To: design
Subject: kick-off, electric strike keeper box for glass doors

Offices with frameless glass fronts want their lever-latch doors opened by a button, keypad or card reader. There is no frame to hold an electric strike, so we need a keeper box that mounts on the fixed pane beside the door. We plan 3,000 a year at a works cost below 110 euros.

**Pane.** Toughened glass, 9.5 or 12.7 mm, with a cut-out open to the door edge: 124 mm deep, 198 mm high, corners R17. No other holes are possible. No metal may touch the glass.

**Door.** It opens into the locked room. The gap is 3.2 mm and the latch throw 12.7 to 15.9 mm. The latch is up to 14 mm thick and 36 mm high, and its pulling face lies 5 mm to the room side of mid-glass. One stock item must serve both hands.

**Strike face.** ANSI A115: 31.8 x 123.8 mm, mounting screws at 104.8 mm centres.

**Targets**
- Locked without power; people leave by the door's lever.
- Holds a 4 kN pull on the latch.
- Runs on 12 V DC, below 0.5 A, and may stay energised all day. The supply is a 3.2 mm cable along the pane's edge.
- Releases with 25 N of seal pressure on the latch, then opens with less than 15 N at the keeper.
- No wire pushed in at the latch opening may release it.
- At most 170 x 290 mm on the face, 55 mm thick over everything, and 3.5 kg.
- A failed strike is exchanged with the door open, leaving the rest of the box on the glass.

Use is indoors and dry. The visible faces should match brushed stainless door furniture.

We are a small door-hardware maker. We have no deep-drawing press, and our brake cannot fully close a folded corner.

---

**What the door does to the box**

Positions are measured from the door edge, mid-glass and the strike's mid-height. "Room side" is the locked room.

The worst pull comes from the short latch. It reaches 12.7 - 3.2 = 9.5 mm in, so its force acts about 4.9 mm from the edge. The pull is square to the pane, towards the room. The other hard case is release: a small 12 V coil must free a keeper that the seal already loads with 25 N.

**Holding on to glass**

1. *Two plates clamp the pane.* A one-piece slotted body with grub screws would be simpler, but 2.5 kN on a 10 mm pad is 32 MPa on the glass. Two plates spread the load over a U-shaped band. Four M6 bolts at 3 N m give 3 / (0.2 x 0.006) = 2.5 kN each. Even the full 10 kN over about 12,000 mm2 is only 0.8 MPa.

2. *The bolts stand inside the cut-out.* The plates' walls stay 4 mm from the glass edge. The rims stay 2 mm apart, so the bolts can be tightened again. Two heels on the second plate land beside the strike as that plate springs, and make it lever on the glass.

3. *The strike is fixed to the far plate.* The door's pull then presses this plate onto the glass. Fixed to the room-side plate, the strike would pull that plate off the glass and load the bolts directly.

4. *Hard 1.5 mm gaskets take up both panes.* The panes differ by 1.6 mm a side. A second, loose gasket on each side makes up the thinner one, leaving the plates within 0.2 mm of the same spacing. Soft foam would let the strike tilt, so the gaskets are fibre-filled NBR.

5. *The plates are ribbed aluminium A380 castings.* Two 8 mm steel plates, even with the strike's opening cut out, weigh 3.4 kg before the strike is added. Milling each plate from solid would start with an aluminium slab of at least 1.8 kg, which the cost aim rules out.

**Holding 4 kN, yet letting go with 2 N**

6. *The keeper turns on an upright 6 mm dowel,* 22.5 mm from the edge. The pull has a 17.6 mm lever, so 4,000 x 17.6 = 70 N m, as much as 4,400 N on the longest latch, 6.5 mm from the edge. A cam behind the pin passes this on at a 9 mm lever, as 7.8 kN.

7. *Two arms stand between cam and coil.* A plunger blocking the cam directly would see 25 x 17.6 / 9 = 49 N at the seal load. At a friction of 0.15 it needs 7 N to slide, and a small solenoid gives 2 N. Instead the cam pushes a blocking arm 22 mm from its pivot, and a hook holds that arm's tip about 49 mm from it. The hook feels 0.42 of the cam's force, about 20 N. The plunger has a 35.5 mm lever against the hook's 15 mm, so it needs 20 x 0.15 x 15 / 35.5 = 1.3 N. The latch spring takes another 0.5 N, which leaves only 0.2 N. Pivot friction alone can take 20 x 0.15 x 4.5 / 35.5 = 0.4 N, so the coil also depends on the return springs of keeper and blocking arm, which carry part of the seal load.

8. *The hook's load passes almost through its pivot,* so pulling harder hardly turns it. It bites 1.3 mm, or 1 mm once the load has taken up the tip's play. A 4 mm stroke lifts it 1.7 mm and then clears the tip by 0.7 mm.

9. *The cam flank stands at 70 degrees.* Once free, it lifts the blocking arm without wedging. The keeper swings 60 degrees and stops in the lip. Its tip is then 16 mm from the edge, clear of a latch reaching 12.7 mm.

10. *Materials follow the forces.* The keeper is hardened 420 stainless, because it is both visible and highly stressed. The arms are 6 mm hardened 42CrMo4. At 4 kN the blocking arm sees about 800 MPa beside its spring pocket, and the latch arm about 550 MPa in its neck. The dowel carries about 10 kN, or 175 MPa in double shear. Its 7 mm zinc lugs see 5,000 / (6 x 7) = 119 MPa.

**Getting the strike out past the glass**

11. *The strike slides out of the door edge.* Fixing it from the room side would mean removing a cover at every exchange. Two tabs under the faceplate take M6 screws at the standard centres and lie in line with the pull. Terminals and cable clip ride on the case, and a cable loop follows them out.

12. *A wall shuts the arms off from the keeper's well.* The cam passes through a slot with up to 1 mm free on each side.

13. *The covers are 1 mm stainless trays held by foam tape,* so no screws show on the faces. Folding needs no drawing tool.

**Making 3,000 a year**

- Clamp plates: die-cast, powder-coated. Walls near 3 mm, drafted and cored. Only the main plate is machined, for seats and threads.
- Case and lip: die-cast zinc (ZA-8), the case painted, the lip satin-nickel-plated. The case is cored from two sides without a slide; its pin holes and seats are machined.
- Keeper: investment-cast; bore and cam flank machined before hardening. Root and spring slot are rounded.
- Arms: laser-cut; working faces machined, then hardened, with ground bores. The blocking arm is then coated with a bonded dry-film lubricant (MoS2). Arm pins: turned 16MnCr5, case-hardened and ground.
- Covers: laser-cut and folded, with one bend radius, corner reliefs and corners left 0.2 mm open for the brake.
- Faceplate (3 mm brushed 304 stainless) and lid (1.5 mm steel): laser-cut.
- Gaskets: cut with a steel-rule die. Springs: CNC-coiled.
- Bought: solenoid with varistor, gap pad, dowel, terminal block, grommet, clip, tape, screws.

**Bench first, then glass**

1. Put the grommet and both arms, with their springs, in the case. Press in the arm pins.
2. Add the keeper with its spring, and drive the dowel in from above.
3. Lay in the solenoid. Fit lid with pad, lip, terminals and clip; connect and test.
4. Bond one gasket to each plate.
5. On site, lay the cable and bolt the plates round the pane, with the loose gaskets for 9.5 mm glass.
6. Tape on the covers.
7. Connect the strike, slide it in, screw down its tabs and fit the faceplate.

**Check against the brief**

- Both panes, cut-out and no metal on glass: met; 4 mm clear at the edge, over 1 mm at the covers.
- Latch: met; the pocket is 16 mm wide, at least 41 mm high and 16 mm deep, for a 14 x 36 mm latch reaching 12.7 mm.
- ANSI face and screw centres: met; 31.8 x 123.8 mm and 2 x 52.4 = 104.8 mm.
- Both hands: met by turning the box over. The strike sits 10.5 mm off centre, so the pane's cut-out must be ordered 21 mm higher or lower.
- Locked without power: met; springs hold both arms, and the door's lever still draws the latch straight out.
- 4 kN: to be tested, glass included. The keeper's spring slot is the weak spot, with an estimated local peak near 1,400 MPa against about 1,500 at fracture. A few rib corners of the plates should just reach yield. Before release that slot and the rib corners need larger radii, and the pane's stress must be worked out.
- Supply: 4 / 12 = 0.33 A against 0.5 A, met. The 3.2 mm cable has a 5 mm groove, but beyond the box it fills the 3.2 mm door gap; the buyer must be asked for its route. All-day heating: to be tested; the pad leads heat to the lid.
- Release at 25 N: to be tested; the limit is estimated at 30 N hot and 50 N cold, but at a friction of 0.15 the coil has hardly any force to spare. A stronger solenoid must be chosen, within the 6 W that 0.5 A allows. Above the limit the door must be eased first.
- Opening below 15 N: met by estimate. Up to a friction of 0.45 it should take 7 to 13 N, but bare, very dry faces would take about 40 N. The blocking arm is therefore coated with a bonded dry-film lubricant (MoS2), whose friction stays below about 0.2. After friction on flank and land, 0.94 - 0.14 - 0.04 = 0.76 of the cam's force then lifts the arm, against 0.94 - 0.31 - 0.19 = 0.44 at a friction of 0.45. The film eases the hook too, but its wear and the hook's grip at 4 kN have to be tested.
- Wire attack: to be tested, because of the gaps beside the cam; if a wire reaches the hook, the slot must be narrowed.
- Size: met; 152 x 254 mm against 170 x 290, 46 mm over the lip against 55.
- Mass: about 2.8 kg by estimate; to be weighed.
- Exchange of the strike: met. Removing the clamp itself needs new cover tape.
- Brushed stainless look: met on the covers, though their corners show 2 mm reliefs, and on the faceplate, which is cut from brushed 304 sheet. Anodised aluminium would be 36 g lighter but wouldn't match. The lip is a zinc casting, so it is satin-nickel-plated, which comes near in colour and sheen; dark paint would cost less but stand out.
- Cost: not costed; castings, tools and bought parts have still to be priced against the 110 euros. Cast plates, folded covers and a bought solenoid serve it.

design.py (build123d, millimetres) builds the pieces and their assembly, and ends with product, the parts list, where each made piece names the folder of its shop programs. Its other words: bodies: what moves as one, the first standing still; joins: how the copies of a body hold; joints: a tree, each at 0 in the pose drawn; after: joints that move first; holds_by: the pair that keeps a setting, or hand, or load; stops: copies that meet at the end of a range; followers: pushed along until they touch; springs: their two ends; cables: drawn only; order: each copy with the way it comes from, and how far; show: about six seconds of the product at work; stands: false if it is held, hung or bolted down; mounted: what a wall, door or bench holds; yearly: how many are made in a year; spec: the ratings, loads, sizes and flows of such a product.

FILE: design.py
"""Electric strike keeper box for a glass door, fail-secure, 12 V DC.

x = 0 is the edge that faces the door, y = 0 the middle of the glass; the door opens toward -y, into the locked room.
The far face is blind. With the door open and the faceplate off, the strike unscrews and slides out of the edge; covers and clamp stay on.
"""
from math import acos, atan2, cos, degrees, radians, sin, tan

from build123d import *


CUT = Mode.SUBTRACT
BOTH = (1, -1)
FAR, NEAR = BOTH
ON_BASE = (Align.CENTER, Align.CENTER, Align.MIN)

# Holes for screws
M3, M3_CORE = 3, 2.5
M4, M4_CORE, M4_CLEAR = 4, 3.3, 4.5
M6, M6_CORE, M6_CLEAR, M6_SINK = 6, 5, 6.6, 13.5

# Covers
WIDTH, HEIGHT, THICK = 152, 254, 41
SLOT_W, SLOT_D = 15, 32  # the glass slot
STRIKE_UP = 10.5  # the strike's middle above the housing's
SHEET, BEND_R, SEAM = 1, 1, 0.8
RELIEF, CORNER_GAP = 2, 0.2  # folded corners keep a relief and a gap
PLAY = 0.4  # round what stands in a cover

# Glass clamp: the bolts, at 3 N m, draw the plates onto the pane, so they take up its thickness and can be tightened again
GLASS, GASKET_T, GASKET_INSET = 9.5, 1.5, 2  # two gaskets a side for 3/8 in glass; the loose one is left out for 1/2 in
GRIP_Y = GLASS / 2 + 2 * GASKET_T
BLOCK_X, BLOCK_Z, BLOCK_R = SLOT_D - WIDTH, HEIGHT / 2 - SLOT_D, 13  # it stands 4 clear in the pane's cut-out of 124 x 198, R17
RIM_Y = {FAR: 0, NEAR: -2}  # rims and bolt bosses never meet
HEEL_GAP, HEEL_L = 0.6, 8  # as the second plate springs, its heels land beside the strike and it levers on the glass
TAPE = (60, 19, 1)
PLATE_X, PLATE_Z, PLATE_R = (SHEET + PLAY - WIDTH, -SHEET - PLAY), HEIGHT / 2 - SHEET - PLAY, 8
PLATE_Y = THICK / 2 - SHEET - TAPE[2]
WALL, RIB, FLOOR_Y, SKIN_Y, POCKET_DRAFT = 3, 4, 14.5, 16.5, 3
FRONT_X, FRONT_T = {FAR: -8.5, NEAR: -10}, 5
RIBS_ALONG, RIBS_UP = 5, 5  # pockets behind the gripping band
BOLT_X, BOLT_Z = (-102, -12), BLOCK_Z - 10
BOLTS = [(x, s * BOLT_Z) for x in BOLT_X for s in BOTH]
BOSS_D, SPIGOT_D, SPIGOT_H = {FAR: 13, NEAR: 17}, 11, 4
BOLT_SEAT, BOLT_POCKET_D, BOLT_HOLE = 11.5, 12, 7.4
DUCT_W, DUCT_X = 5, -55  # the supply cable leaves through the wall and up a groove to the door edge, top or bottom
GASKET_HALF = [(BLOCK_X - 1, BLOCK_Z + 1, BLOCK_R + 1), (PLATE_X[1] - GASKET_INSET, BLOCK_Z + 1, 2),
               *[(x, PLATE_Z - GASKET_INSET, PLATE_R - GASKET_INSET)
                 for x in (PLATE_X[1] - GASKET_INSET, PLATE_X[0] + GASKET_INSET)]]
GASKET_CORNERS = GASKET_HALF + [(x, -z, r) for x, z, r in reversed(GASKET_HALF)]  # x, z, radius

# Faceplate: the outline of the standard 1 1/4 x 4 7/8 in strike (ANSI A115)
FACE_W, FACE_H, FACE_T, FACE_R = 31.8, 123.8, 3, 4
FACE_SCREWS, FACE_SINK = [(0, s * 39) for s in BOTH], 7.6
HOLD_Y = -5.5  # the face that holds the door's latch
POCKET_W, POCKET_H, POCKET_D = 16, 42, 16  # for a latch of 1/2 to 5/8 in throw

# The strike's two tabs lie under the faceplate, in line with the door's pull, at the standard 4 1/8 in centres (ANSI A115)
MOUNT_Y, MOUNT_Z, TAB_X, TAB_Z, TAB_ROOT = 6.5, 52.4, -9, 60.5, 44
MOUNTS = [(MOUNT_Y, s * MOUNT_Z) for s in BOTH]
MOUNT_BOSS_X, REBATE_H, SEAT_Y, SEAT_R = -17.5, FACE_H + 4, FLOOR_Y + 0.2, 4  # their seats in the main plate

# Lip
LIP_H, LIP_WALL, LIP_Y, LIP_BACK, LIP_FLOOR = 83, 3.5, -25.5, -19.5, -16.5
LIP_BEVEL = (1.5, 4.5)
HOOD_H, HOOD_X, HOOD_R, HOOD_SLOPE = 61, -31, 3, 20
FLANGE_X, FLANGE_T = -36, 2.5

# Keeper
KEEPER_H, TIP_X, TIP_T, ROOT_T = 46, -0.3, 2.5, 6.5
PIVOT_X, HUB_R, SWING = -22.5, 6, 60
DOWEL_D, DOWEL_L, DOWEL_END, KEEPER_BORE = 6, 75, -32, 6.1
DOWEL_SLIP, DOWEL_TIGHT, DRIFT_D = 6.03, 5.98, 6.5  # it slides through the upper lug, sticks in the lower, and drifts out
CAM_R, CAM_H, CAM_NOSE, CAM_END = 14, 12, 208, 255  # the arc still carries the blocking arm 10 degrees past full swing
CAM_FLANK, FLANK_L = 70, 5  # steep enough to lift the arm dry
HEEL, TIP = Vector(HUB_R, HOLD_Y - ROOT_T), Vector(TIP_X - PIVOT_X, HOLD_Y - TIP_T)  # the ramp, from the pin
NOSE = Vector(CAM_R, 0).rotate(Axis.Z, CAM_NOSE)
COIL_Z, COIL_SLOT = 13, 10
ROOT_R, COIL_CORNERS, COIL_FLOOR_R = 1.5, (8, 0.8), 2  # the door's pull passes the blade's root and the slot's corners
WIRE_D, COIL_R, COIL_PITCH, COIL_TURNS, LEG, LEG_LEAN, WIND_UP = 1.1, 4, 1.2, 7, 9, 10, 45
COIL_END = COIL_PITCH * (COIL_TURNS - LEG_LEAN / 360) / 2

# Case and lid
CASE_X, CASE_Y, CASE_H, CASE_WALL, NOSE_X, DRAFT = -92, FLOOR_Y - 0.3, 87, 2.5, -22, 1.5
LAND_Y, LID_Y, LID_T = -1, -12, 1.5
LIP_SEAT, STRIKE_ROOM = LID_Y - LID_T, CASE_H + 4
WELL_X, WELL_Z, LUG_T, SEAT_STOCK = -30.5, KEEPER_H / 2 + 0.7, 7, 1
BAFFLE_T, CAM_SLOT = 2.2, CAM_H + 2  # a wall shuts the arms off from the keeper's well, and the cam fills its slot
STEP_X, STEP_H = LIP_FLOOR - 0.3, LIP_H - 2 * LIP_WALL - 1  # the lugs reach forward between the lip's end walls
BAY_X, BEAM_X, LAND_T = -29, -35.5, 4
COLUMNS, COLUMN_D, COLUMN_TAP = [(x, s * 37.5) for x in (-30.5, CASE_X + 6) for s in BOTH], 8, 12
CORE_PINS, CORE_D = [(-31.5, s * 29) for s in BOTH] + COLUMNS, 4  # they thin the roots of lugs and columns
FACE_BOSS, GROMMET_D, GROMMET_Y, GROMMET_Z = 6, 6.5, -6.5, -26.5

# Terminal block and cable clip ride on a shelf behind the case; a loop of supply cable lets the strike come out
TERMINAL_X, TERMINAL_Y, TERMINAL_W, TERMINAL_H, POLES = CASE_X - 10, 5, 17, 8, 10
CLIP_REACH, CLIP_T, SUPPLY_D = 8, 2, 3.2
CLIP_AT = TERMINAL_X - CLIP_REACH / 2, 24
TERMINAL_BOSSES = [(TERMINAL_X, 0), CLIP_AT]

# Arms, their pins and springs
ARM_T, ARM_W, ARM_BORE, BORE_LEAD, BEVEL_H = 6, 13, 9, 0.6, 3
ARM_PIVOT, LATCH_PIVOT, LATCH_HUB = (-41.5, -22), (-41.5, 28), 7
HOOK_X, HOOK_BITE, HOOK_PLAY, THROAT, ARM_TIP = -56.5, 1.3, 1, 2.2, 6  # the play lets the hook drop in at any tolerance
PIN_HOLE, PIN_BOSS, PIN_HEAD, PIN_SHANK, PIN_TIGHT, PIN_LOOSE = 8, 14, 11, 14.5, 0.025, 0.06
JOURNAL_L, PIN_CHAMFER = ARM_T + 0.3, 0.4
PIN_STEPS = [(PIN_HOLE + PIN_TIGHT, -PIN_SHANK, 0), (ARM_BORE - PIN_LOOSE, 0, JOURNAL_L),
             (PIN_HEAD, JOURNAL_L, LAND_Y - LID_Y - 0.3)]  # shank, journal, head: diameter, from, to
SPRING_D, SPRING_POCKET = 4, 4.4
ARM_SPRING = {"wire": 0.4, "active_coils": 13, "free_length": 22.5, "fitted_length": 12}
LATCH_SPRING = {"wire": 0.3, "active_coils": 12, "free_length": 16.5, "fitted_length": 11}
ARM_SEAT, LATCH_SEAT = (-55.5, -5), (-67, 40)
ARM_Y = LAND_Y - ARM_T / 2
BEVEL_W = BEVEL_H / tan(radians(CAM_FLANK))
PAD_X = PIVOT_X + NOSE.X + (LAND_Y - ARM_T + BEVEL_H - NOSE.Y) / tan(radians(CAM_FLANK))  # the bevel lies on the cam's flank
PAD_H = 21  # the blocking arm's edge lies on the land on both sides of the cam
TIP_RISE = 1.3  # the tip ends square to its swing, so that it slides home under a dropped hook
TAIL_H, NECK_H = 5.5, 6.5  # of the latch arm

# Solenoid: it stands on the lower end of its cradle, and a pad under the lid presses it in
SOLENOID_D, SOLENOID_L, SOLENOID_X, SOLENOID_Z, ROD_D, COLLAR_D, STROKE = 19, 38, -77, -22, 3, 5, 4
ARMATURE_D, ARMATURE_L, ARMATURE_AT = 8, 20, 2
CRADLE_PLAY, SOFT_PAD, PAD_SQUEEZE = 0.25, (10, 30, 1), 0.2
SOLENOID_Y = LID_Y + SOFT_PAD[2] - PAD_SQUEEZE + SOLENOID_D / 2

MID = HEIGHT / 2
STRIKE_Z = MID + STRIKE_UP


def polar(r, angle):
    return Vector(r * cos(radians(angle)), r * sin(radians(angle)))


def about(middle, size):
    return middle - size / 2, middle + size / 2


def level(y):
    """A plane along the glass, drawn in x and z, that looks toward the viewer."""
    return Plane.XZ.offset(-y)


def panel(us, vs, r=0, mode=Mode.ADD):
    """A rectangle by its edges."""
    size = abs(us[1] - us[0]), abs(vs[1] - vs[0])
    with Locations((sum(us) / 2, sum(vs) / 2)):
        return RectangleRounded(*size, r, mode=mode) if r else Rectangle(*size, mode=mode)


def drafted(outline, ys, mode=Mode.ADD, angle=DRAFT, end_r=0):
    """A block or pocket of a casting: its outline, drawn in x and z, narrows from the first y to the second."""
    with BuildPart(mode=Mode.PRIVATE) as body:
        extrude(outline, abs(ys[1] - ys[0]))
        draft(body.faces().filter_by(Axis.Z, reverse=True), Plane.XY, angle)
        if end_r:
            fillet(body.edges().group_by(Axis.Z)[-1], end_r)
    solid = level(0) * body.part
    add(Pos(Y=ys[0]) * (solid if ys[1] < ys[0] else solid.mirror(Plane.XZ)), mode=mode)


def block(xs, zs, ys, r, mode=Mode.ADD, angle=DRAFT, end_r=0):
    with BuildSketch() as outline:
        panel(xs, zs, r)
    drafted(outline.sketch, ys, mode, angle, end_r)


def bosses(places, d, ys, mode=Mode.ADD, angle=DRAFT):
    """Round bosses or cored holes, which narrow from the first y to the second."""
    length = abs(ys[1] - ys[0])
    with Locations(*[Plane((x, ys[0], z), z_dir=(0, ys[1] - ys[0], 0)) for x, z in places]):
        return Cone(d / 2, d / 2 - length * tan(radians(angle)), length, align=ON_BASE, mode=mode)


def cover(side):
    """A tray whose front flange reaches the seam between the glass slots."""
    outside = side * THICK / 2
    with BuildPart() as tray:
        with BuildSketch(level(outside)):
            panel((-WIDTH, 0), about(0, HEIGHT))
        extrude(amount=side * (THICK - SEAM) / 2)
        offset(amount=-SHEET, openings=tray.faces().sort_by(Axis.Y)[0 if side == FAR else -1], kind=Kind.INTERSECTION)
        for y, r in ((outside, BEND_R + SHEET), (outside - side * SHEET, BEND_R)):
            fillet(tray.edges().filter_by_position(Axis.Y, y - 0.1, y + 0.1), r)
        with BuildSketch(level(0)):  # glass slot
            panel((-WIDTH, 0), about(0, HEIGHT))
            panel((-SHEET, 0), (-BLOCK_Z, BLOCK_Z), mode=CUT)
        extrude(amount=SLOT_W / 2, both=True, mode=CUT)
        with Locations((-WIDTH / 2, outside, 0)), Locations(Plane.XZ):  # corners
            with GridLocations(WIDTH, HEIGHT, 2, 2):
                Box(2 * RELIEF, 2 * RELIEF, 2 * RELIEF, mode=CUT)
            with GridLocations(WIDTH - 2 * SHEET - CORNER_GAP, HEIGHT, 2, 2):
                Box(CORNER_GAP, 2 * SHEET, THICK, mode=CUT)
        with BuildSketch(Plane.YZ):
            panel(about(0, FACE_W + 2 * PLAY), about(STRIKE_UP, FACE_H + 2 * PLAY), FACE_R + PLAY)
        extrude(amount=-SHEET, mode=CUT)
    return tray.part


def make_far_cover():
    return cover(FAR)


def lip_notch():
    with BuildSketch() as notch:
        panel((LIP_BACK - PLAY, 10), about(STRIKE_UP, LIP_H + 2 * PLAY), 1)
        panel((HOOD_X - PLAY, 0), about(STRIKE_UP, HOOD_H + 2 * PLAY), HOOD_R + PLAY)
    return notch.sketch


def make_near_cover():
    notch = lip_notch()
    with BuildPart() as tray:
        add(cover(NEAR))
        with BuildSketch(level(0)):
            add(notch)
        extrude(amount=THICK / 2, mode=CUT)
    return tray.part


def tray_outline(side):
    """The rooms inside a plate's wall, and before its front wall, which stands back for the strike's tabs."""
    with BuildSketch() as tray:
        panel((BLOCK_X + WALL, 20), about(0, 2 * (BLOCK_Z - WALL)), BLOCK_R - WALL)
        for s in BOTH:
            edge = STRIKE_UP + s * STRIKE_ROOM / 2
            with Locations(*[(x, s * BLOCK_Z) for x in BOLT_X]):
                SlotCenterToCenter(2 * (BLOCK_Z - BOLT_Z), BOSS_D[side], 90, mode=CUT)
            panel((FRONT_X[side] - FRONT_T, FRONT_X[side]), (edge, s * BOLT_Z), mode=CUT)
            if side == FAR:  # a truss leads the door's pull from the tab's boss to the glass
                panel((-WIDTH, FRONT_X[side]), (edge, edge + s * WALL), mode=CUT)
                panel((MOUNT_BOSS_X, FRONT_X[side]), (edge, STRIKE_UP + s * (MOUNT_Z + M6)), mode=CUT)
                for x in BOLT_X:
                    a, b = Vector(x, s * (BOLT_Z - 4)), Vector(sum(BOLT_X) / 2, edge + s * (RIB + 1) / 2)
                    SlotCenterPoint((a + b) / 2, b, RIB, mode=CUT)
        corners = tray.vertices().filter_by(lambda v: v.X < 0 and round(abs(v.Y), 3) not in (BOLT_Z, BLOCK_Z - BLOCK_R))
        fillet(corners, 1.8)
    return tray.sketch


def clamp_plate(side):
    """A ribbed band that grips the glass, round a tray that stands in the glass's cut-out."""
    back, grip, rim = side * PLATE_Y, side * GRIP_Y, RIM_Y[side]
    along, up = (PLATE_X[1] - PLATE_X[0] - WALL) / RIBS_ALONG, (2 * BLOCK_Z - WALL) / RIBS_UP
    pockets = [(about(PLATE_X[0] + WALL / 2 + (i + 0.5) * along, along - WALL), (s * BLOCK_Z, s * (PLATE_Z - WALL)))
               for i in range(RIBS_ALONG) for s in BOTH]
    pockets += [((PLATE_X[0] + WALL, BLOCK_X), about((i - RIBS_UP // 2) * up, up - WALL)) for i in range(RIBS_UP)]
    with BuildSketch() as slot:
        panel((-WIDTH - 5, 5), about(0, HEIGHT + 10), 3)
        panel((BLOCK_X + 0.4, 20), about(0, 2 * BLOCK_Z - 0.8), BLOCK_R, CUT)
        fillet(slot.vertices().group_by(Axis.X)[-1].filter_by(lambda v: abs(v.Y) < BLOCK_Z), 2)
    with BuildSketch() as duct:
        boss, inside, outside = BOLT_X[1] - BOSS_D[side] / 2 + 0.5, BOLT_Z + 1, BLOCK_Z + 5
        Polygon((0, BLOCK_Z), (0, outside), (DUCT_X, outside), (DUCT_X, inside), (boss, inside), (boss, BLOCK_Z - WALL), align=None)
        fillet(duct.vertices(), 1.5)
        mirror(about=Plane.XZ)
    tray = tray_outline(side)
    with BuildPart() as plate:
        block(PLATE_X, (-PLATE_Z, PLATE_Z), (back, rim), PLATE_R)
        drafted(slot.sketch, (rim, grip), CUT, POCKET_DRAFT, 0.6)
        for pocket in tray.faces():
            drafted(pocket, (rim, side * FLOOR_Y), CUT, POCKET_DRAFT, 1)
        for xs, zs in pockets:
            block(xs, zs, (back, grip + side * WALL), PLATE_R - WALL, CUT, POCKET_DRAFT, 1.5)
        for way in duct.faces():
            drafted(way, (rim, (RIM_Y[NEAR] + side * DUCT_W) / 2), CUT, POCKET_DRAFT, 0.6)
        rebate = side * (FACE_W / 2 + 1.5)  # for the faceplate
        block((-FACE_T - 1, 5), about(STRIKE_UP, REBATE_H), (side * FLOOR_Y, rebate), 2, CUT, POCKET_DRAFT, 0.6)
    return plate.part


def main_plate_casting():
    with BuildPart() as plate:
        add(clamp_plate(FAR))
        bosses(BOLTS, SPIGOT_D - 2 * PLAY, (0, -SPIGOT_H), angle=POCKET_DRAFT)
    return plate.part


def make_main_plate():
    with BuildPart() as plate:
        add(main_plate_casting())
        with Locations(*[Plane((x, PLATE_Y, z), z_dir=(0, 1, 0)) for x, z in BOLTS]):
            Hole(M6 / 2)
        with BuildSketch(Plane.YZ.offset(TAB_X)):  # the tabs' seats
            panel((-1, SEAT_Y), about(STRIKE_UP, REBATE_H), SEAT_R)
        extrude(amount=-TAB_X, mode=CUT)
        with Locations(Plane.YZ.offset(TAB_X)), Locations(*[(y, STRIKE_UP + z) for y, z in MOUNTS]):
            Hole(M6 / 2, TAB_X - MOUNT_BOSS_X + 3)
    return plate.part


def make_second_plate():
    rim = RIM_Y[NEAR]
    with BuildPart() as plate:
        add(clamp_plate(NEAR))
        # the floor is thinned over the lid's screws, and notched for the lip
        block((CASE_X - 2, 5), about(STRIKE_UP, LIP_H + 4), (-FLOOR_Y, -SKIN_Y), 4, CUT, POCKET_DRAFT, 1)
        block((FLANGE_X - 2, 5), about(STRIKE_UP, LIP_H + 1.5), (-SKIN_Y, -PLATE_Y), 4, CUT, POCKET_DRAFT)
        for s in BOTH:  # heels
            block(about(FRONT_X[NEAR] - FRONT_T / 2, FRONT_T - 1), about(STRIKE_UP + s * MOUNT_Z, HEEL_L), (rim, -HEEL_GAP), 1)
        bosses(BOLTS, BOLT_POCKET_D, (-PLATE_Y, -BOLT_SEAT), CUT, POCKET_DRAFT)
        fillet(plate.edges(Select.LAST).group_by(Axis.Y)[-1], 0.5)
        bosses(BOLTS, BOLT_HOLE, (-BOLT_SEAT, rim), CUT, POCKET_DRAFT)
        bosses(BOLTS, SPIGOT_D, (rim, rim - SPIGOT_H), CUT, POCKET_DRAFT)
    return plate.part


def make_gasket():
    with BuildPart() as gasket:
        with BuildSketch() as outline:
            Polygon(*[(x, z) for x, z, r in GASKET_CORNERS], align=None)
            for x, z, r in GASKET_CORNERS:
                fillet(outline.vertices().sort_by_distance((x, z))[0], r)
        extrude(amount=GASKET_T)
    return gasket.part


def make_faceplate():
    with BuildPart() as plate:
        with BuildSketch():
            RectangleRounded(FACE_W, FACE_H, FACE_R)
            panel((-FACE_W, HOLD_Y), about(0, LIP_H + 2 * PLAY), 0.5, CUT)
            panel((-FACE_W, HOLD_Y + POCKET_W), about(0, POCKET_H), 0.5, CUT)
        extrude(amount=FACE_T)
        with Locations(Plane.XY.offset(FACE_T)), Locations(*FACE_SCREWS):
            CounterSinkHole(M4_CLEAR / 2, FACE_SINK / 2, counter_sink_angle=90)
    return plate.part


def case_pocket(inset, stays, pins=()):
    """The outline inside the case's walls, round the four columns, the pins' bosses and the (xs, zs) that stay."""
    with BuildSketch() as outline:
        panel((CASE_X + inset, BAY_X), about(0, CASE_H - 2 * inset))
        for x, z in COLUMNS:
            reach = COLUMN_D / 2 if z > 0 else -COLUMN_D / 2
            panel((x + COLUMN_D / 2, x - COLUMN_D / 2 if x > BEAM_X else CASE_X), (z - reach, 2 * z), mode=CUT)
        for xs, zs in stays:
            panel(xs, zs, mode=CUT)
        for pin in pins:
            with Locations(pin):
                Circle(PIN_BOSS / 2, mode=CUT)
        fillet(outline.vertices(), inset / 2)
    return outline.sketch

def case_casting():
    top, under, floor, lug = CASE_H / 2, LAND_Y + LAND_T, CASE_Y - WALL, WELL_Z + LUG_T
    front, cam = -FACE_T - CASE_WALL, PIVOT_X - CAM_R - 1.5
    cradle = (CASE_X, SOLENOID_X + SOLENOID_D / 2 + CASE_WALL), (SOLENOID_Z - CASE_WALL, SOLENOID_Z + SOLENOID_L + CASE_WALL)
    stays = [cradle, ((BEAM_X, 0), (-top, top)), ((cam - CASE_WALL, 0), about(0, CAM_H + 9))]
    baffle = (WELL_X - BAFFLE_T, 0), about(0, 2 * (WELL_Z + BAFFLE_T))
    with BuildPart() as case:
        block((CASE_X, NOSE_X + 0.5), (-top, top), (CASE_Y, LID_Y), 2)
        block((NOSE_X - 5, SEAT_STOCK - FACE_T), (-top, top), (CASE_Y, HOLD_Y), 1)
        block((NOSE_X - 5, STEP_X), about(0, STEP_H), (HOLD_Y + 1, LID_Y), 1)
        # tabs, and the terminals' shelf
        block((TAB_X - SEAT_STOCK, SEAT_STOCK - FACE_T), (-TAB_Z, TAB_Z), (CASE_Y, HOLD_Y), 1)
        block((TERMINAL_X - 9, CASE_X + 2), (-8, CLIP_AT[1] + 8), (CASE_Y, floor), 3)
        bosses(TERMINAL_BOSSES, 7.5, (floor, TERMINAL_Y))
        # cored from the back, round cradle, pins, screws and the beam that joins the lugs
        drafted(case_pocket(CASE_WALL, stays, (ARM_PIVOT, LATCH_PIVOT)), (CASE_Y, under), CUT, end_r=0.5)
        block((CASE_X + CASE_WALL, cradle[0][1] + 3), about(sum(cradle[1]) / 2, SOLENOID_L + 12),
              (CASE_Y, SOLENOID_Y + SOLENOID_D / 2 + CASE_WALL), 1.2, CUT, end_r=0.5)
        for s in BOTH:
            for xs, zs, y in (((NOSE_X - 4, -FACE_T - FACE_BOSS), (lug, top - WALL), HOLD_Y + 2),
                              ((NOSE_X - 4, STEP_X - CASE_WALL), (lug, STEP_H / 2 - 2), LID_Y + CASE_WALL),
                              ((STEP_X + 4, front), (WELL_Z + CASE_WALL, FACE_SCREWS[0][1] - M4), HOLD_Y + 2)):
                block(xs, [s * z for z in zs], (CASE_Y, y), 1.2, CUT, end_r=0.5)
        bosses(CORE_PINS, CORE_D, (CASE_Y, under), CUT)
        # from the lid's side: the arms' bay, the wells of keeper and cam, and the latch pocket before a rib
        drafted(case_pocket(WALL, [baffle]), (LID_Y, LAND_Y), CUT, end_r=0.5)
        block((cam, PIVOT_X), about(0, CAM_SLOT), (LID_Y, floor), 1.5, CUT, end_r=0.5)
        rib = PIVOT_X + COIL_R + WIRE_D / 2 + (LEG - LID_Y) * tan(radians(DRAFT))
        for xs, y in (((WELL_X, rib), floor), ((-POCKET_D - 0.6, front), floor), ((PIVOT_X, -10), HUB_R - 1)):
            block(xs, (-WELL_Z, WELL_Z), (LID_Y, y), 1.5, CUT, end_r=0.5)
        block((-10, 2), about(0, POCKET_H), (HOLD_Y, floor), 1.5, CUT, end_r=0.5)
        # spring seats, and the solenoid's cradle with a groove for its plunger
        x, z = ARM_SEAT
        block((x - 2.3, x + 2), about(z, 9), (LAND_Y, ARM_Y - 4), 1)
        block((x - 0.15, x + 4), about(z, SPRING_POCKET + 0.3), (ARM_Y - 4, LAND_Y), 0.5, CUT)
        x, z = LATCH_SEAT
        block(about(x, 11), (z - 2, z + 2), (LAND_Y, ARM_Y - 4), 1)
        block(about(x, SPRING_POCKET + 0.3), (z - 4, z + 0.15), (ARM_Y - 4, LAND_Y), 0.5, CUT)
        middle = SOLENOID_X, SOLENOID_Y - CRADLE_PLAY, SOLENOID_Z + SOLENOID_L / 2 + 0.2
        with BuildSketch(Plane(middle, (0, 0, 1), (-1, 0, 0))):
            Trapezoid(SOLENOID_L + 1, SOLENOID_D / 2 + CRADLE_PLAY, 90 - DRAFT, align=(Align.CENTER, Align.MIN))
            with Locations((STROKE, 0)):
                Trapezoid(SOLENOID_L + 24, COLLAR_D / 2 + 0.8, 90 - DRAFT, align=(Align.CENTER, Align.MIN))
        revolve(axis=Axis(middle, (0, 0, 1)), mode=CUT)
    return case.part


def make_case():
    with BuildPart() as case:
        add(case_casting())
        split(bisect_by=Plane.YZ.offset(-FACE_T), keep=Keep.BOTTOM)
        with BuildSketch(level(CASE_Y)):  # the backs of the tabs
            for s in BOTH:
                panel((TAB_X - 3, TAB_X), (s * TAB_ROOT, s * FACE_H))
        extrude(amount=CASE_Y - HOLD_Y, mode=CUT)
        with Locations(Plane.YZ.offset(-FACE_T)):
            with Locations(*FACE_SCREWS):
                Hole(M4 / 2, FACE_BOSS + 2)
            with Locations(*MOUNTS):
                CounterSinkHole(M6_CLEAR / 2, M6_SINK / 2, counter_sink_angle=90)
        with Locations(level(LAND_Y)):
            with Locations(ARM_PIVOT, LATCH_PIVOT):
                Hole(PIN_HOLE / 2)
            with Locations(*COLUMNS):
                Hole(M4_CORE / 2)
            with Locations(*TERMINAL_BOSSES):
                Hole(M3 / 2)
        with Locations(level(LID_Y)), Locations(*COLUMNS):
            Hole(M4 / 2, COLUMN_TAP)
        for way, d in zip(BOTH, (DOWEL_SLIP, DOWEL_TIGHT)):
            with Locations(Plane((PIVOT_X, 0, way * CASE_H / 2), z_dir=(0, 0, way))):
                CounterBoreHole(d / 2, DRIFT_D / 2, 5, CASE_H / 2)
        with Locations(Plane((CASE_X, GROMMET_Y, GROMMET_Z), z_dir=(-1, 0, 0))):
            Hole(GROMMET_D / 2, 5)
    return case.part


def make_lid():
    """It keeps the solenoid and the arm pins in, and its two tongues carry the lip's floor."""
    with BuildPart() as lid:
        with BuildSketch():
            panel((CASE_X + 0.7, NOSE_X - 0.3), about(0, CASE_H - 1.4), 2)
            panel((NOSE_X - 5, STEP_X - 0.3), about(0, STEP_H - 1), 1)
            panel((WELL_X - 0.5, 0), (-WELL_Z, WELL_Z), 1, CUT)
            with Locations(*COLUMNS):
                Circle(M4_CLEAR / 2, mode=CUT)
        extrude(amount=LID_T)
    return lid.part


def lip_channel():
    """The way of the door's latch, over a floor that is bevelled at its mouth."""
    with BuildPart() as channel:
        block((LIP_BACK, 5), about(0, LIP_H - 2 * LIP_WALL + 0.6), (LIP_Y, LIP_SEAT), 0.5)
        with BuildSketch():
            Polygon((LIP_FLOOR + 0.2, LIP_SEAT), (LIP_FLOOR, LIP_Y + LIP_BEVEL[1]), (LIP_FLOOR - LIP_BEVEL[0], LIP_Y),
                    (5, LIP_Y), (5, LIP_SEAT), align=None)
        extrude(amount=LIP_H / 2, both=True, mode=Mode.INTERSECT)
    return channel.part


def lip_hollow():
    """The room under the hood; the ramp of the open keeper stops on its slope."""
    heel, tip = (Vector(PIVOT_X, 0) + point.rotate(Axis.Z, -SWING) for point in (HEEL, TIP))
    mouth, knee, rear = tip + (tip - heel) * 0.18, tip + (heel - tip) * 0.25, HOOD_X + CASE_WALL
    with BuildPart() as hollow:
        block((HOOD_X, 0), (-WELL_Z, WELL_Z), (LIP_SEAT, LIP_Y), 1)
        block((HOOD_X, LIP_BACK), about(0, HOOD_H - 2 * CASE_WALL), (LIP_SEAT, LIP_Y), 1)
        with BuildSketch() as section:
            Polygon(mouth, knee, (rear + 0.2, LIP_SEAT - 5), (rear, LIP_SEAT), (mouth.X, LIP_SEAT), align=None)
            fillet(section.vertices().sort_by(Axis.Y)[1:3], 1.5)
        extrude(amount=LIP_H / 2, both=True, mode=Mode.INTERSECT)
    return hollow.part


def make_lip():
    top = LIP_H / 2
    with BuildPart() as lip:
        block((HOOD_X, LIP_BACK + 5), about(0, HOOD_H), (LIP_SEAT, LIP_Y), HOOD_R)
        split(bisect_by=Plane((LIP_BACK, LIP_Y + 0.3, 0), z_dir=polar(1, 90 - HOOD_SLOPE)))
        block((LIP_BACK, 0), (-top, top), (LIP_SEAT, LIP_Y), 0.8)
        block((FLANGE_X, LIP_BACK + 2), (-top, top), (LIP_SEAT, LIP_SEAT - FLANGE_T), 0.8)
        fillet(lip.edges(Select.NEW).filter_by_position(Axis.X, FLANGE_X, HOOD_X + HOOD_R), 0.5)
        add(lip_channel(), mode=CUT)
        add(lip_hollow(), mode=CUT)  # the keeper folds through the floor
        for s in BOTH:  # the end walls reach in to the case's nose
            block((LIP_BACK, 0), (s * (top - LIP_WALL), s * top), (LIP_SEAT, HOLD_Y - PLAY), 0.8)
        bosses(COLUMNS[:2], M4_CLEAR, (LIP_SEAT - FLANGE_T, LIP_SEAT), CUT)
    return lip.part


def hub_tangent(point, way):
    """Where a line from the point touches the keeper's hub."""
    return polar(HUB_R, degrees(atan2(point.Y, point.X) + way * acos(HUB_R / point.length)))


def keeper_casting():
    """Round its pin: a ramped blade, and behind it the cam that the blocking arm lies on."""
    knee, end = NOSE + polar(FLANK_L, CAM_FLANK), polar(CAM_R, CAM_END)
    with BuildPart() as keeper:
        with BuildSketch() as blade:
            Circle(HUB_R)
            Polygon(hub_tangent(HEEL, -1), HEEL, TIP, (TIP.X, HOLD_Y), (HUB_R, HOLD_Y), (HUB_R, 0), align=None)
            fillet(blade.vertices().sort_by_distance((HUB_R, HOLD_Y))[0], ROOT_R)
            fillet(blade.vertices().group_by(Axis.X)[-1], 0.5)
        extrude(amount=KEEPER_H / 2, both=True)
        with BuildSketch():
            with BuildLine():
                CenterArc((0, 0), CAM_R, CAM_NOSE, CAM_END - CAM_NOSE)
                Polyline(end, hub_tangent(end, 1), hub_tangent(knee, -1), knee, NOSE)
            make_face()
        extrude(amount=CAM_H / 2, both=True)
        fillet(keeper.edges().filter_by(Axis.Z).sort_by_distance((0, -HUB_R - 2, 0))[0], 1.5)
        with BuildSketch(level(0)) as slot:  # slot for the spring, with a gusset on the cam's side
            panel((-CAM_R, HUB_R), about(COIL_Z, COIL_SLOT))
            for z, r in zip(about(COIL_Z, COIL_SLOT), COIL_CORNERS):
                fillet(slot.vertices().sort_by_distance((HUB_R, z))[0], r)
        extrude(amount=CAM_R, both=True, mode=CUT)
        with BuildSketch(Plane.YZ):
            panel((HOLD_Y, CAM_R), about(COIL_Z, COIL_SLOT), COIL_FLOOR_R)
        extrude(amount=CAM_R, both=True, mode=CUT)
    return keeper.part


def make_keeper():
    with BuildPart() as keeper:
        add(keeper_casting())
        Hole(KEEPER_BORE / 2)
    return keeper.part


def make_keeper_spring():
    """One leg on the rib behind the latch pocket, the other on the back of the blade."""
    with BuildPart() as spring:
        Cylinder(COIL_R + WIRE_D / 2, 2 * COIL_END + WIRE_D)
        Hole(COIL_R - WIRE_D / 2)
        with Locations(Plane((COIL_R, 0, -COIL_END), z_dir=(0, 1, 0)),
                       Plane(polar(COIL_R, LEG_LEAN) + (0, 0, COIL_END), z_dir=polar(1, LEG_LEAN - 90))):
            Cylinder(WIRE_D / 2 - 0.01, LEG, align=ON_BASE)
    return spring.part


def arm_bore():
    """Its mouth leads the pin's journal in."""
    with Locations((0, 0, ARM_T)):
        CounterSinkHole(ARM_BORE / 2, ARM_BORE / 2 + BORE_LEAD, counter_sink_angle=90)


def blocking_arm_outline():
    x, z = ARM_PIVOT
    side, pad, pad_end = ARM_W / 2, PAD_X - x, PAD_H / 2
    back, top = HOOK_X + HOOK_PLAY - x, LATCH_PIVOT[1] - z
    front = back + ARM_TIP
    with BuildSketch() as outline:
        Polygon((side, 0), (side, -z - pad_end - pad + side), (pad, -z - pad_end), (pad, -z + pad_end),
                (front, top - ARM_TIP), (front, top + TIP_RISE), (back, top), (back, top - ARM_TIP),
                (-side, -z + CAM_H / 2), (-side, 0), align=None)
        fillet(outline.vertices().filter_by(lambda v: 0 < v.Y < top - 1), 1)
        Circle(side)
    return outline.sketch


def make_blocking_arm():
    """The cam lifts it by its bevel, unless the hook stands behind its tip."""
    x, z = ARM_PIVOT
    with BuildPart() as arm:
        extrude(blocking_arm_outline(), ARM_T)
        with BuildSketch(Plane.XZ.offset(z)), Locations((PAD_X - x, ARM_T)):  # bevel for the cam
            Polygon((0, 0), (-BEVEL_W, 0), (0, -BEVEL_H), align=None)
        extrude(amount=PAD_H, both=True, mode=CUT)
        arm_bore()
        with Locations(Plane((ARM_SEAT[0] - x, ARM_SEAT[1] - z, ARM_T / 2), z_dir=(-1, 0, 0))):
            Hole(SPRING_POCKET / 2, ARM_SPRING["fitted_length"])
    return arm.part


def latch_arm_outline():
    """The blocking arm's tip meets the hook level with the pivot, so that load neither lifts it nor draws it in."""
    hook, end, top = HOOK_X - LATCH_PIVOT[0], SOLENOID_X - ROD_D - LATCH_PIVOT[0], THROAT + NECK_H
    seat = LATCH_SEAT[0] - LATCH_PIVOT[0]
    with BuildSketch() as outline:
        Polygon((0, 0), (3, 6), (-1, top), (hook - 2, top), (seat + 4, TAIL_H), (seat - 4, TAIL_H), (end, THROAT),
                (end, -HOOK_BITE), (hook, -HOOK_BITE), (hook, THROAT), (0, THROAT), align=None)
        Circle(LATCH_HUB)
        fillet(outline.vertices().filter_by(lambda v: v.Y > 1), 1)
    return outline.sketch


def make_latch_arm():
    with BuildPart() as arm:
        extrude(latch_arm_outline(), ARM_T)
        arm_bore()
        with Locations(Plane((LATCH_SEAT[0] - LATCH_PIVOT[0], LATCH_SEAT[1] - LATCH_PIVOT[1], ARM_T / 2), z_dir=(0, 1, 0))):
            Hole(SPRING_POCKET / 2, LATCH_SPRING["fitted_length"])
    return arm.part


def make_arm_pin():
    with BuildPart() as pin:
        for d, start, end in PIN_STEPS:
            with Locations((0, 0, start)):
                Cylinder(d / 2, end - start, align=ON_BASE)
        chamfer(pin.edges().sort_by(Axis.Z)[0], PIN_CHAMFER)
    return pin.part


def turned(*steps, bore=0):
    """A round piece from (diameter, length) steps, upward from z = 0."""
    with BuildPart() as piece:
        z = 0
        for d, length in steps:
            with Locations((0, 0, z)):
                Cylinder(d / 2, length, align=ON_BASE)
            z += length
        if bore:
            Hole(bore / 2)
    return piece.part


def make_keeper_pin():
    pin = turned((DOWEL_D, DOWEL_L))
    return chamfer(pin.edges().filter_by(GeomType.CIRCLE), PIN_CHAMFER)


def make_arm_spring():
    return turned((SPRING_D, ARM_SPRING["fitted_length"]), bore=SPRING_D - 2 * ARM_SPRING["wire"])


def make_latch_spring():
    return turned((SPRING_D, LATCH_SPRING["fitted_length"]), bore=SPRING_D - 2 * LATCH_SPRING["wire"])


def make_solenoid():
    with BuildPart() as solenoid:
        add(turned((SOLENOID_D, SOLENOID_L), bore=ROD_D + 0.1))
        with Locations((0, 0, ARMATURE_AT - 0.2)):
            Cylinder(ARMATURE_D / 2 + 0.1, ARMATURE_L + STROKE + 0.4, align=ON_BASE, mode=CUT)
    return solenoid.part


def make_plunger():
    """Its two collars meet the ends of the solenoid."""
    rod = LATCH_PIVOT[1] - HOOK_BITE - SOLENOID_Z - SOLENOID_L - 1
    return turned((COLLAR_D, 2), (ROD_D, STROKE + ARMATURE_AT), (ARMATURE_D, ARMATURE_L),
                  (ROD_D, SOLENOID_L - ARMATURE_AT - ARMATURE_L), (COLLAR_D, 1), (ROD_D, rod))


def make_solenoid_pad():
    return Box(*SOFT_PAD, align=ON_BASE)


def make_grommet():
    return turned((9, 1.5), (GROMMET_D, 2.7), (9, 1.5), bore=3.5)


def make_terminal_block():
    """The coil's leads enter below; the installer's fused 12 V supply, through his release switch, is wired in above."""
    with BuildPart() as terminals:
        Box(TERMINAL_W, TERMINAL_W, TERMINAL_H, align=ON_BASE)
        with GridLocations(POLES, POLES, 2, 2):
            Cylinder(3, 14, align=ON_BASE)
            with Locations((0, 0, 14)):
                Hole(2, 3)
        Hole(3.4 / 2)
        for s in BOTH:
            with Locations(Plane((0, s * TERMINAL_W / 2, TERMINAL_H / 2), (1, 0, 0), (0, s, 0))), GridLocations(POLES, 0, 2, 1):
                Hole(1.5, 4)
    return terminals.part


def make_cable_clip():
    with BuildPart() as clip:
        with BuildSketch(Plane.XZ):
            panel((-4, CLIP_REACH), (0, CLIP_T))
            with Locations((CLIP_REACH, (SUPPLY_D + CLIP_T) / 2)):
                Circle((SUPPLY_D + CLIP_T) / 2)
                Circle(SUPPLY_D / 2, mode=CUT)
        extrude(amount=4, both=True)
        Hole(3.4 / 2)
    return clip.part


def make_tape():
    return Box(*TAPE, align=ON_BASE)


def screw(d, length, head_d, head_h, socket=0, crown=0):
    """A screw whose head stands on z = 0."""
    with BuildPart() as piece:
        Cylinder(head_d / 2, head_h, align=ON_BASE)
        if crown:
            fillet(piece.edges().sort_by(Axis.Z)[-1], crown)
        with Locations((0, 0, -length)):
            Cylinder(d / 2, length, align=ON_BASE)
        with BuildSketch(Plane.XY.offset(head_h)):
            RegularPolygon(socket / 2, 6, major_radius=False)
        extrude(amount=-head_h / 2, mode=CUT)
    return piece.part


def countersunk_screw(d, length, head_d, socket=0):
    """A screw whose head ends at z = 0; without a socket it has a cross recess."""
    sink = (head_d - d) / 2
    with BuildPart() as piece:
        with Locations((0, 0, -length)):
            Cylinder(d / 2, length, align=ON_BASE)
        with Locations((0, 0, -sink)):
            Cone(d / 2, head_d / 2, sink, align=ON_BASE)
        if socket:
            with BuildSketch():
                RegularPolygon(socket / 2, 6, major_radius=False)
            extrude(amount=-1.8, mode=CUT)
        else:
            with BuildSketch(Plane.XZ, Plane.YZ):
                Polygon((-2.2, 0), (-0.6, -2.4), (0.6, -2.4), (2.2, 0), align=None)
            extrude(amount=0.45, both=True, mode=CUT)
    return piece.part


def at(x, y, z):
    """A point of the strike, in the product."""
    return x, y, STRIKE_Z + z


def place(x, y, z, way=(0, -1, 0), along=(1, 0, 0)):
    return Location(Plane((x, y, z), along, way))


if __name__ == "__main__":
    housing, strike, up = Pos(0, 0, MID), Pos(0, 0, STRIKE_Z), (0, 0, 1)
    arm_at, latch_at = (place(*at(x, LAND_Y, z)) for x, z in (ARM_PIVOT, LATCH_PIVOT))
    gasket, tape, arm_pin = make_gasket(), make_tape(), make_arm_pin()
    bolt, lid_screw = screw(M6, 25, 10, 6, 5), screw(M4, 12, 7.6, 2.2, 2.5, 1.8)
    face_screw, mount_screw = countersunk_screw(M4, 10, 7.5), countersunk_screw(M6, 16, 13.44, 4)
    terminal_screw, clip_screw = (screw(M3, length, 5.7, 1.65, 2, 1.3) for length in (16, 8))
    strips = [(sum(BOLT_X) / 2, s * (BLOCK_Z - 12), (1, 0, 0)) for s in BOTH] + [(BLOCK_X + 15, 0, up)]
    heads = [LIP_SEAT - FLANGE_T] * 2 + [LIP_SEAT] * 2

    assembly = Compound(children=[
        housing * make_main_plate(),  # Main plate-1
        housing * make_second_plate(),  # Second plate-1
        housing * make_far_cover(),  # Far cover-1
        housing * make_near_cover(),  # Near cover-1
        *[place(0, s * GRIP_Y, MID, (0, -s, 0)) * gasket for s in BOTH],  # Gasket
        *[place(0, s * (GRIP_Y - GASKET_T), MID, (0, -s, 0)) * gasket for s in BOTH],  # Packing gasket
        *[place(x, s * PLATE_Y, MID + z, (0, s, 0), along) * tape for s in BOTH for x, z, along in strips],  # Cover tape
        *[place(x, -BOLT_SEAT, MID + z) * bolt for x, z in BOLTS],  # Clamp bolt
        strike * make_case(),  # Case-1
        strike * make_lip(),  # Lip-1
        place(*at(0, LID_Y, 0)) * make_lid(),  # Lid-1
        *[place(*at(x, y, z)) * lid_screw for (x, z), y in zip(COLUMNS, heads)],  # Lid screw
        *[place(*at(-FACE_T - 0.03, y, z), (1, 0, 0), (0, 1, 0)) * mount_screw for y, z in MOUNTS],  # Mounting screw
        place(*at(-FACE_T, 0, 0), (1, 0, 0), (0, 1, 0)) * make_faceplate(),  # Faceplate-1
        *[place(*at(-0.05, y, z), (1, 0, 0), (0, 1, 0)) * face_screw for y, z in FACE_SCREWS],  # Faceplate screw
        Pos(at(PIVOT_X, 0, 0)) * make_keeper(),  # Keeper-1
        Pos(at(PIVOT_X, 0, DOWEL_END)) * make_keeper_pin(),  # Keeper pin-1
        Pos(at(PIVOT_X, 0, COIL_Z)) * make_keeper_spring(),  # Keeper spring-1
        arm_at * make_blocking_arm(),  # Blocking arm-1
        latch_at * make_latch_arm(),  # Latch arm-1
        *[pivot * arm_pin for pivot in (arm_at, latch_at)],  # Arm pin
        place(*at(ARM_SEAT[0], ARM_Y, ARM_SEAT[1]), (1, 0, 0), up) * make_arm_spring(),  # Arm spring-1
        place(*at(LATCH_SEAT[0], ARM_Y, LATCH_SEAT[1]), (0, 0, -1)) * make_latch_spring(),  # Latch spring-1
        Pos(at(SOLENOID_X, SOLENOID_Y, SOLENOID_Z)) * make_solenoid(),  # Solenoid-1
        Pos(at(SOLENOID_X, SOLENOID_Y, SOLENOID_Z - STROKE - 2)) * make_plunger(),  # Plunger-1
        place(*at(SOLENOID_X, LID_Y, SOLENOID_Z + SOLENOID_L / 2), (0, 1, 0)) * make_solenoid_pad(),  # Solenoid pad-1
        place(*at(CASE_X - 1, GROMMET_Y, GROMMET_Z), (1, 0, 0), up) * make_grommet(),  # Grommet-1
        place(*at(TERMINAL_X, TERMINAL_Y, 0)) * make_terminal_block(),  # Terminal block-1
        place(*at(TERMINAL_X, TERMINAL_Y - TERMINAL_H, 0)) * terminal_screw,  # Terminal screw-1
        place(*at(CLIP_AT[0], TERMINAL_Y, CLIP_AT[1])) * make_cable_clip(),  # Cable clip-1
        place(*at(CLIP_AT[0], TERMINAL_Y - CLIP_T, CLIP_AT[1])) * clip_screw,  # Clip screw-1
    ])


def copies(name, count):
    return [f"{name}-{i + 1}" for i in range(count)]


def step(names, way, travel=40):
    return {"put": names, "from": way, "travel": travel}


FRONT, BACK, EDGE, REAR, ABOVE, BELOW = [0, -1, 0], [0, 1, 0], [1, 0, 0], [-1, 0, 0], [0, 0, 1], [0, 0, -1]
SOLENOID = "plain-bodied tubular push solenoid 19 x 38, 12 V DC 4 W continuous, 2 N at 4 mm, with varistor and two leads"
TAPES = copies("Cover tape", 6)
LEG_TIP = polar(COIL_R, LEG_LEAN) + polar(LEG, LEG_LEAN - 90)

product = {
    "name": "Electric strike keeper box for a glass door",
    "yearly": 3000,
    "pieces": {
        "Main plate": {"folder": "main_plate", "material": "aluminium A380", "finish": "dark grey paint"},
        "Second plate": {"folder": "second_plate", "material": "aluminium A380", "finish": "dark grey paint"},
        "Far cover": {"folder": "far_cover", "material": "stainless steel 304", "finish": "brushed stainless steel"},
        "Near cover": {"folder": "near_cover", "material": "stainless steel 304", "finish": "brushed stainless steel"},
        # the gaskets are hard, fibre-filled jointing sheet
        "Gasket": {"folder": "gasket", "material": "rubber NBR", "finish": "black rubber"},
        "Packing gasket": {"folder": "gasket", "material": "rubber NBR", "finish": "black rubber"},
        # the zinc of case and lip is ZA-8, which creeps least round pressed pins
        "Case": {"folder": "case", "material": "zinc", "finish": "#303032 paint"},
        "Lip": {"folder": "lip", "material": "zinc", "finish": "nickel"},  # satin-plated, to go with the covers
        "Lid": {"folder": "lid", "material": "steel DC01", "finish": "#303032 paint"},
        "Faceplate": {"folder": "faceplate", "material": "stainless steel 304", "finish": "brushed stainless steel"},
        "Keeper": {"folder": "keeper", "material": "stainless steel 420", "finish": "stainless steel"},
        "Keeper spring": {"folder": "keeper_spring", "material": "stainless spring steel 301", "finish": "stainless steel"},
        # the blocking arm's coat is a bonded dry-film lubricant (MoS2), so that the cam lifts it easily
        "Blocking arm": {"folder": "blocking_arm", "material": "alloy steel 42CrMo4", "finish": "dark grey paint"},
        "Latch arm": {"folder": "latch_arm", "material": "alloy steel 42CrMo4", "finish": "blackened steel"},
        "Arm pin": {"folder": "arm_pin", "material": "case-hardening steel 16MnCr5", "finish": "blackened steel"},
        "Arm spring": {"folder": "arm_spring", "material": "spring steel", "finish": "steel"},
        "Latch spring": {"folder": "latch_spring", "material": "spring steel", "finish": "steel"},
        "Solenoid": {"bought": SOLENOID, "material": "steel", "finish": "nickel", "grams": 65},
        "Plunger": {"bought": SOLENOID, "material": "steel", "finish": "steel", "grams": 10},
        "Solenoid pad": {"bought": "self-adhesive silicone gap pad 10 x 30 x 1", "material": "silicone", "finish": "grey rubber", "grams": 0.6},
        "Terminal block": {"bought": "two-way screw terminal block 6 A", "material": "PA6", "finish": "white plastic", "grams": 5},
        "Grommet": {"bought": "cable grommet for a 6.5 hole", "material": "rubber", "finish": "black rubber", "grams": 0.3},
        "Cable clip": {"bought": "nylon P-clip for a 3.2 cable", "material": "PA6", "finish": "white plastic", "grams": 0.3},
        "Cover tape": {"bought": "double-sided acrylic foam tape 19 x 1", "material": "foam", "finish": "grey plastic", "grams": 1},
        "Faceplate screw": {"bought": "countersunk cross-recess screw DIN 965 M4x10", "material": "stainless steel 304",
                            "finish": "stainless steel", "grams": 1.2,
                            "threads": [{"male": True, "d": 4, "pitch": 0.7, "from": [0, 0, -2], "to": [0, 0, -10]}]},
        "Keeper pin": {"bought": "hardened and ground dowel pin ISO 8734 6 m6 x 75, 58 HRC", "material": "bearing steel 100Cr6",
                       "finish": "steel", "grams": 17},
        # socket screws are class 10.9, and every screw goes in with medium thread-locker
        "Clamp bolt": {"bought": "ISO4762 M6x25"},
        "Mounting screw": {"bought": "ISO10642 M6x16"},
        "Lid screw": {"bought": "ISO7380 M4x12"},
        "Terminal screw": {"bought": "ISO7380 M3x16"},
        "Clip screw": {"bought": "ISO7380 M3x8"},
    },
    "bodies": {"housing": ["Main plate-1"], "keeper": ["Keeper-1"], "blocking arm": ["Blocking arm-1"],
               "latch arm": ["Latch arm-1"], "plunger": ["Plunger-1"]},
    "joins": [["Gasket-1", "Main plate-1", "glue"], ["Gasket-2", "Second plate-1", "glue"], ["Solenoid pad-1", "Lid-1", "glue"],
              *[[tape, piece, "glue"] for tape in TAPES[:3] for piece in ("Main plate-1", "Far cover-1")],
              *[[tape, piece, "glue"] for tape in TAPES[3:] for piece in ("Second plate-1", "Near cover-1")],
              *[[pin, "Case-1", "press"] for pin in ("Keeper pin-1", "Arm pin-1", "Arm pin-2")]],
    "joints": [
        {"name": "plunger", "type": "slide", "on": "housing", "moves": "plunger",
         "at": at(SOLENOID_X, SOLENOID_Y, 0), "axis": ABOVE, "range": [0, STROKE]},
        {"name": "latch", "type": "hinge", "on": "housing", "moves": "latch arm",
         "at": at(LATCH_PIVOT[0], ARM_Y, LATCH_PIVOT[1]), "axis": BACK, "range": [0, 7]},
        {"name": "block", "type": "hinge", "on": "housing", "moves": "blocking arm",
         "at": at(ARM_PIVOT[0], ARM_Y, ARM_PIVOT[1]), "axis": FRONT, "range": [0, 10]},
        {"name": "keeper", "type": "hinge", "on": "housing", "moves": "keeper",
         "at": at(PIVOT_X, 0, 0), "axis": BELOW, "range": [0, SWING], "after": {"plunger": STROKE},
         "holds_by": ["Blocking arm-1", "Latch arm-1"]},
    ],
    "followers": [{"joint": "latch", "between": ["Latch arm-1", "Plunger-1"], "toward": -1},
                  {"joint": "block", "between": ["Blocking arm-1", "Keeper-1"], "toward": -1}],
    "stops": [{"joint": "keeper", "at": 0, "between": ["Keeper-1", "Case-1"]},
              {"joint": "keeper", "at": SWING, "between": ["Keeper-1", "Lip-1"]},
              *[{"joint": "plunger", "at": end, "between": ["Plunger-1", "Solenoid-1"]} for end in (0, STROKE)]],
    "springs": [
        {"copy": "Keeper spring-1", "from": ["housing", at(PIVOT_X + COIL_R, LEG, COIL_Z - COIL_END)],
         "to": ["keeper", at(PIVOT_X + LEG_TIP.X, LEG_TIP.Y, COIL_Z + COIL_END)]},
        {"copy": "Arm spring-1", "from": ["housing", at(ARM_SEAT[0], ARM_Y, ARM_SEAT[1])],
         "to": ["blocking arm", at(ARM_SEAT[0] + ARM_SPRING["fitted_length"], ARM_Y, ARM_SEAT[1])]},
        {"copy": "Latch spring-1", "from": ["housing", at(LATCH_SEAT[0], ARM_Y, LATCH_SEAT[1])],
         "to": ["latch arm", at(LATCH_SEAT[0], ARM_Y, LATCH_SEAT[1] - LATCH_SPRING["fitted_length"])]},
    ],
    # the coil's two leads; the supply cable is the installer's
    "cables": [{"d": 1.4, "finish": colour, "through": [
        ["housing", at(SOLENOID_X - 5, GROMMET_Y + s * 0.8, SOLENOID_Z), BELOW],
        *[["housing", at(CASE_X + x, GROMMET_Y + s * 0.8, GROMMET_Z), REAR] for x in (5, -1)],
        *[["housing", at(TERMINAL_X + s * POLES / 2, TERMINAL_Y - TERMINAL_H / 2, z - TERMINAL_W / 2), ABOVE] for z in (0, 4)]]}
        for s, colour in zip(BOTH, ("red plastic", "black plastic"))],
    "order": [
        {"group": "block", "steps": [{"put": ["Blocking arm-1"]}, step(["Arm spring-1"], REAR, 15)]},
        {"group": "latch", "steps": [{"put": ["Latch arm-1"]}, step(["Latch spring-1"], ABOVE, 15)]},
        {"group": "keeper", "steps": [{"put": ["Keeper-1"]}, step(["Keeper spring-1"], REAR, 25)]},
        {"group": "lid", "steps": [{"put": ["Lid-1"]}, step(["Solenoid pad-1"], BACK)]},
        {"group": "strike", "steps": [
            {"put": ["Case-1"]}, step(["Grommet-1"], REAR, 10), step(["@block"], FRONT), step(["@latch"], FRONT),
            step(copies("Arm pin", 2), FRONT), step(["@keeper"], FRONT), step(["Keeper pin-1"], ABOVE, 80),
            step(["Solenoid-1", "Plunger-1"], FRONT), step(["@lid"], FRONT), step(["Lip-1"], FRONT), step(copies("Lid screw", 4), FRONT),
            step(["Terminal block-1", "Cable clip-1"], FRONT), step(["Terminal screw-1", "Clip screw-1"], FRONT)]},
        {"group": "second", "steps": [{"put": ["Second plate-1"]}, step(["Gasket-2"], BACK)]},
        {"put": ["Main plate-1"]}, step(["Gasket-1"], FRONT), step(copies("Packing gasket", 2), FRONT),
        step(["@second"], FRONT), step(copies("Clamp bolt", 4), FRONT), step(TAPES[:3], BACK), step(TAPES[3:], FRONT),
        step(["Far cover-1"], BACK), step(["Near cover-1"], FRONT), step(["@strike"], EDGE, 120), step(copies("Mounting screw", 2), EDGE),
        step(["Faceplate-1"], EDGE), step(copies("Faceplate screw", 2), EDGE),
    ],
    "show": [{"move": {"plunger": STROKE}, "seconds": 0.8}, {"move": {"keeper": SWING}, "seconds": 2.4},
             {"move": {"keeper": 0}, "seconds": 2}, {"move": {"plunger": 0}, "seconds": 0.8}],
    "stands": False,
    "mounted": copies("Gasket", 2) + copies("Packing gasket", 2),  # only they lie on the pane
    "spec": {"size": [WIDTH, None, HEIGHT], "volts": 12, "watts": 4,
             "work": [{"drive": "plunger", "by": "motor", "out": "latch", "travel": 6.5, "rated": 2}],
             "loads": [{"on": "Keeper-1", "newtons": 4400, "way": FRONT, "at": at(-6.5, HOLD_Y, 0)}]},
}
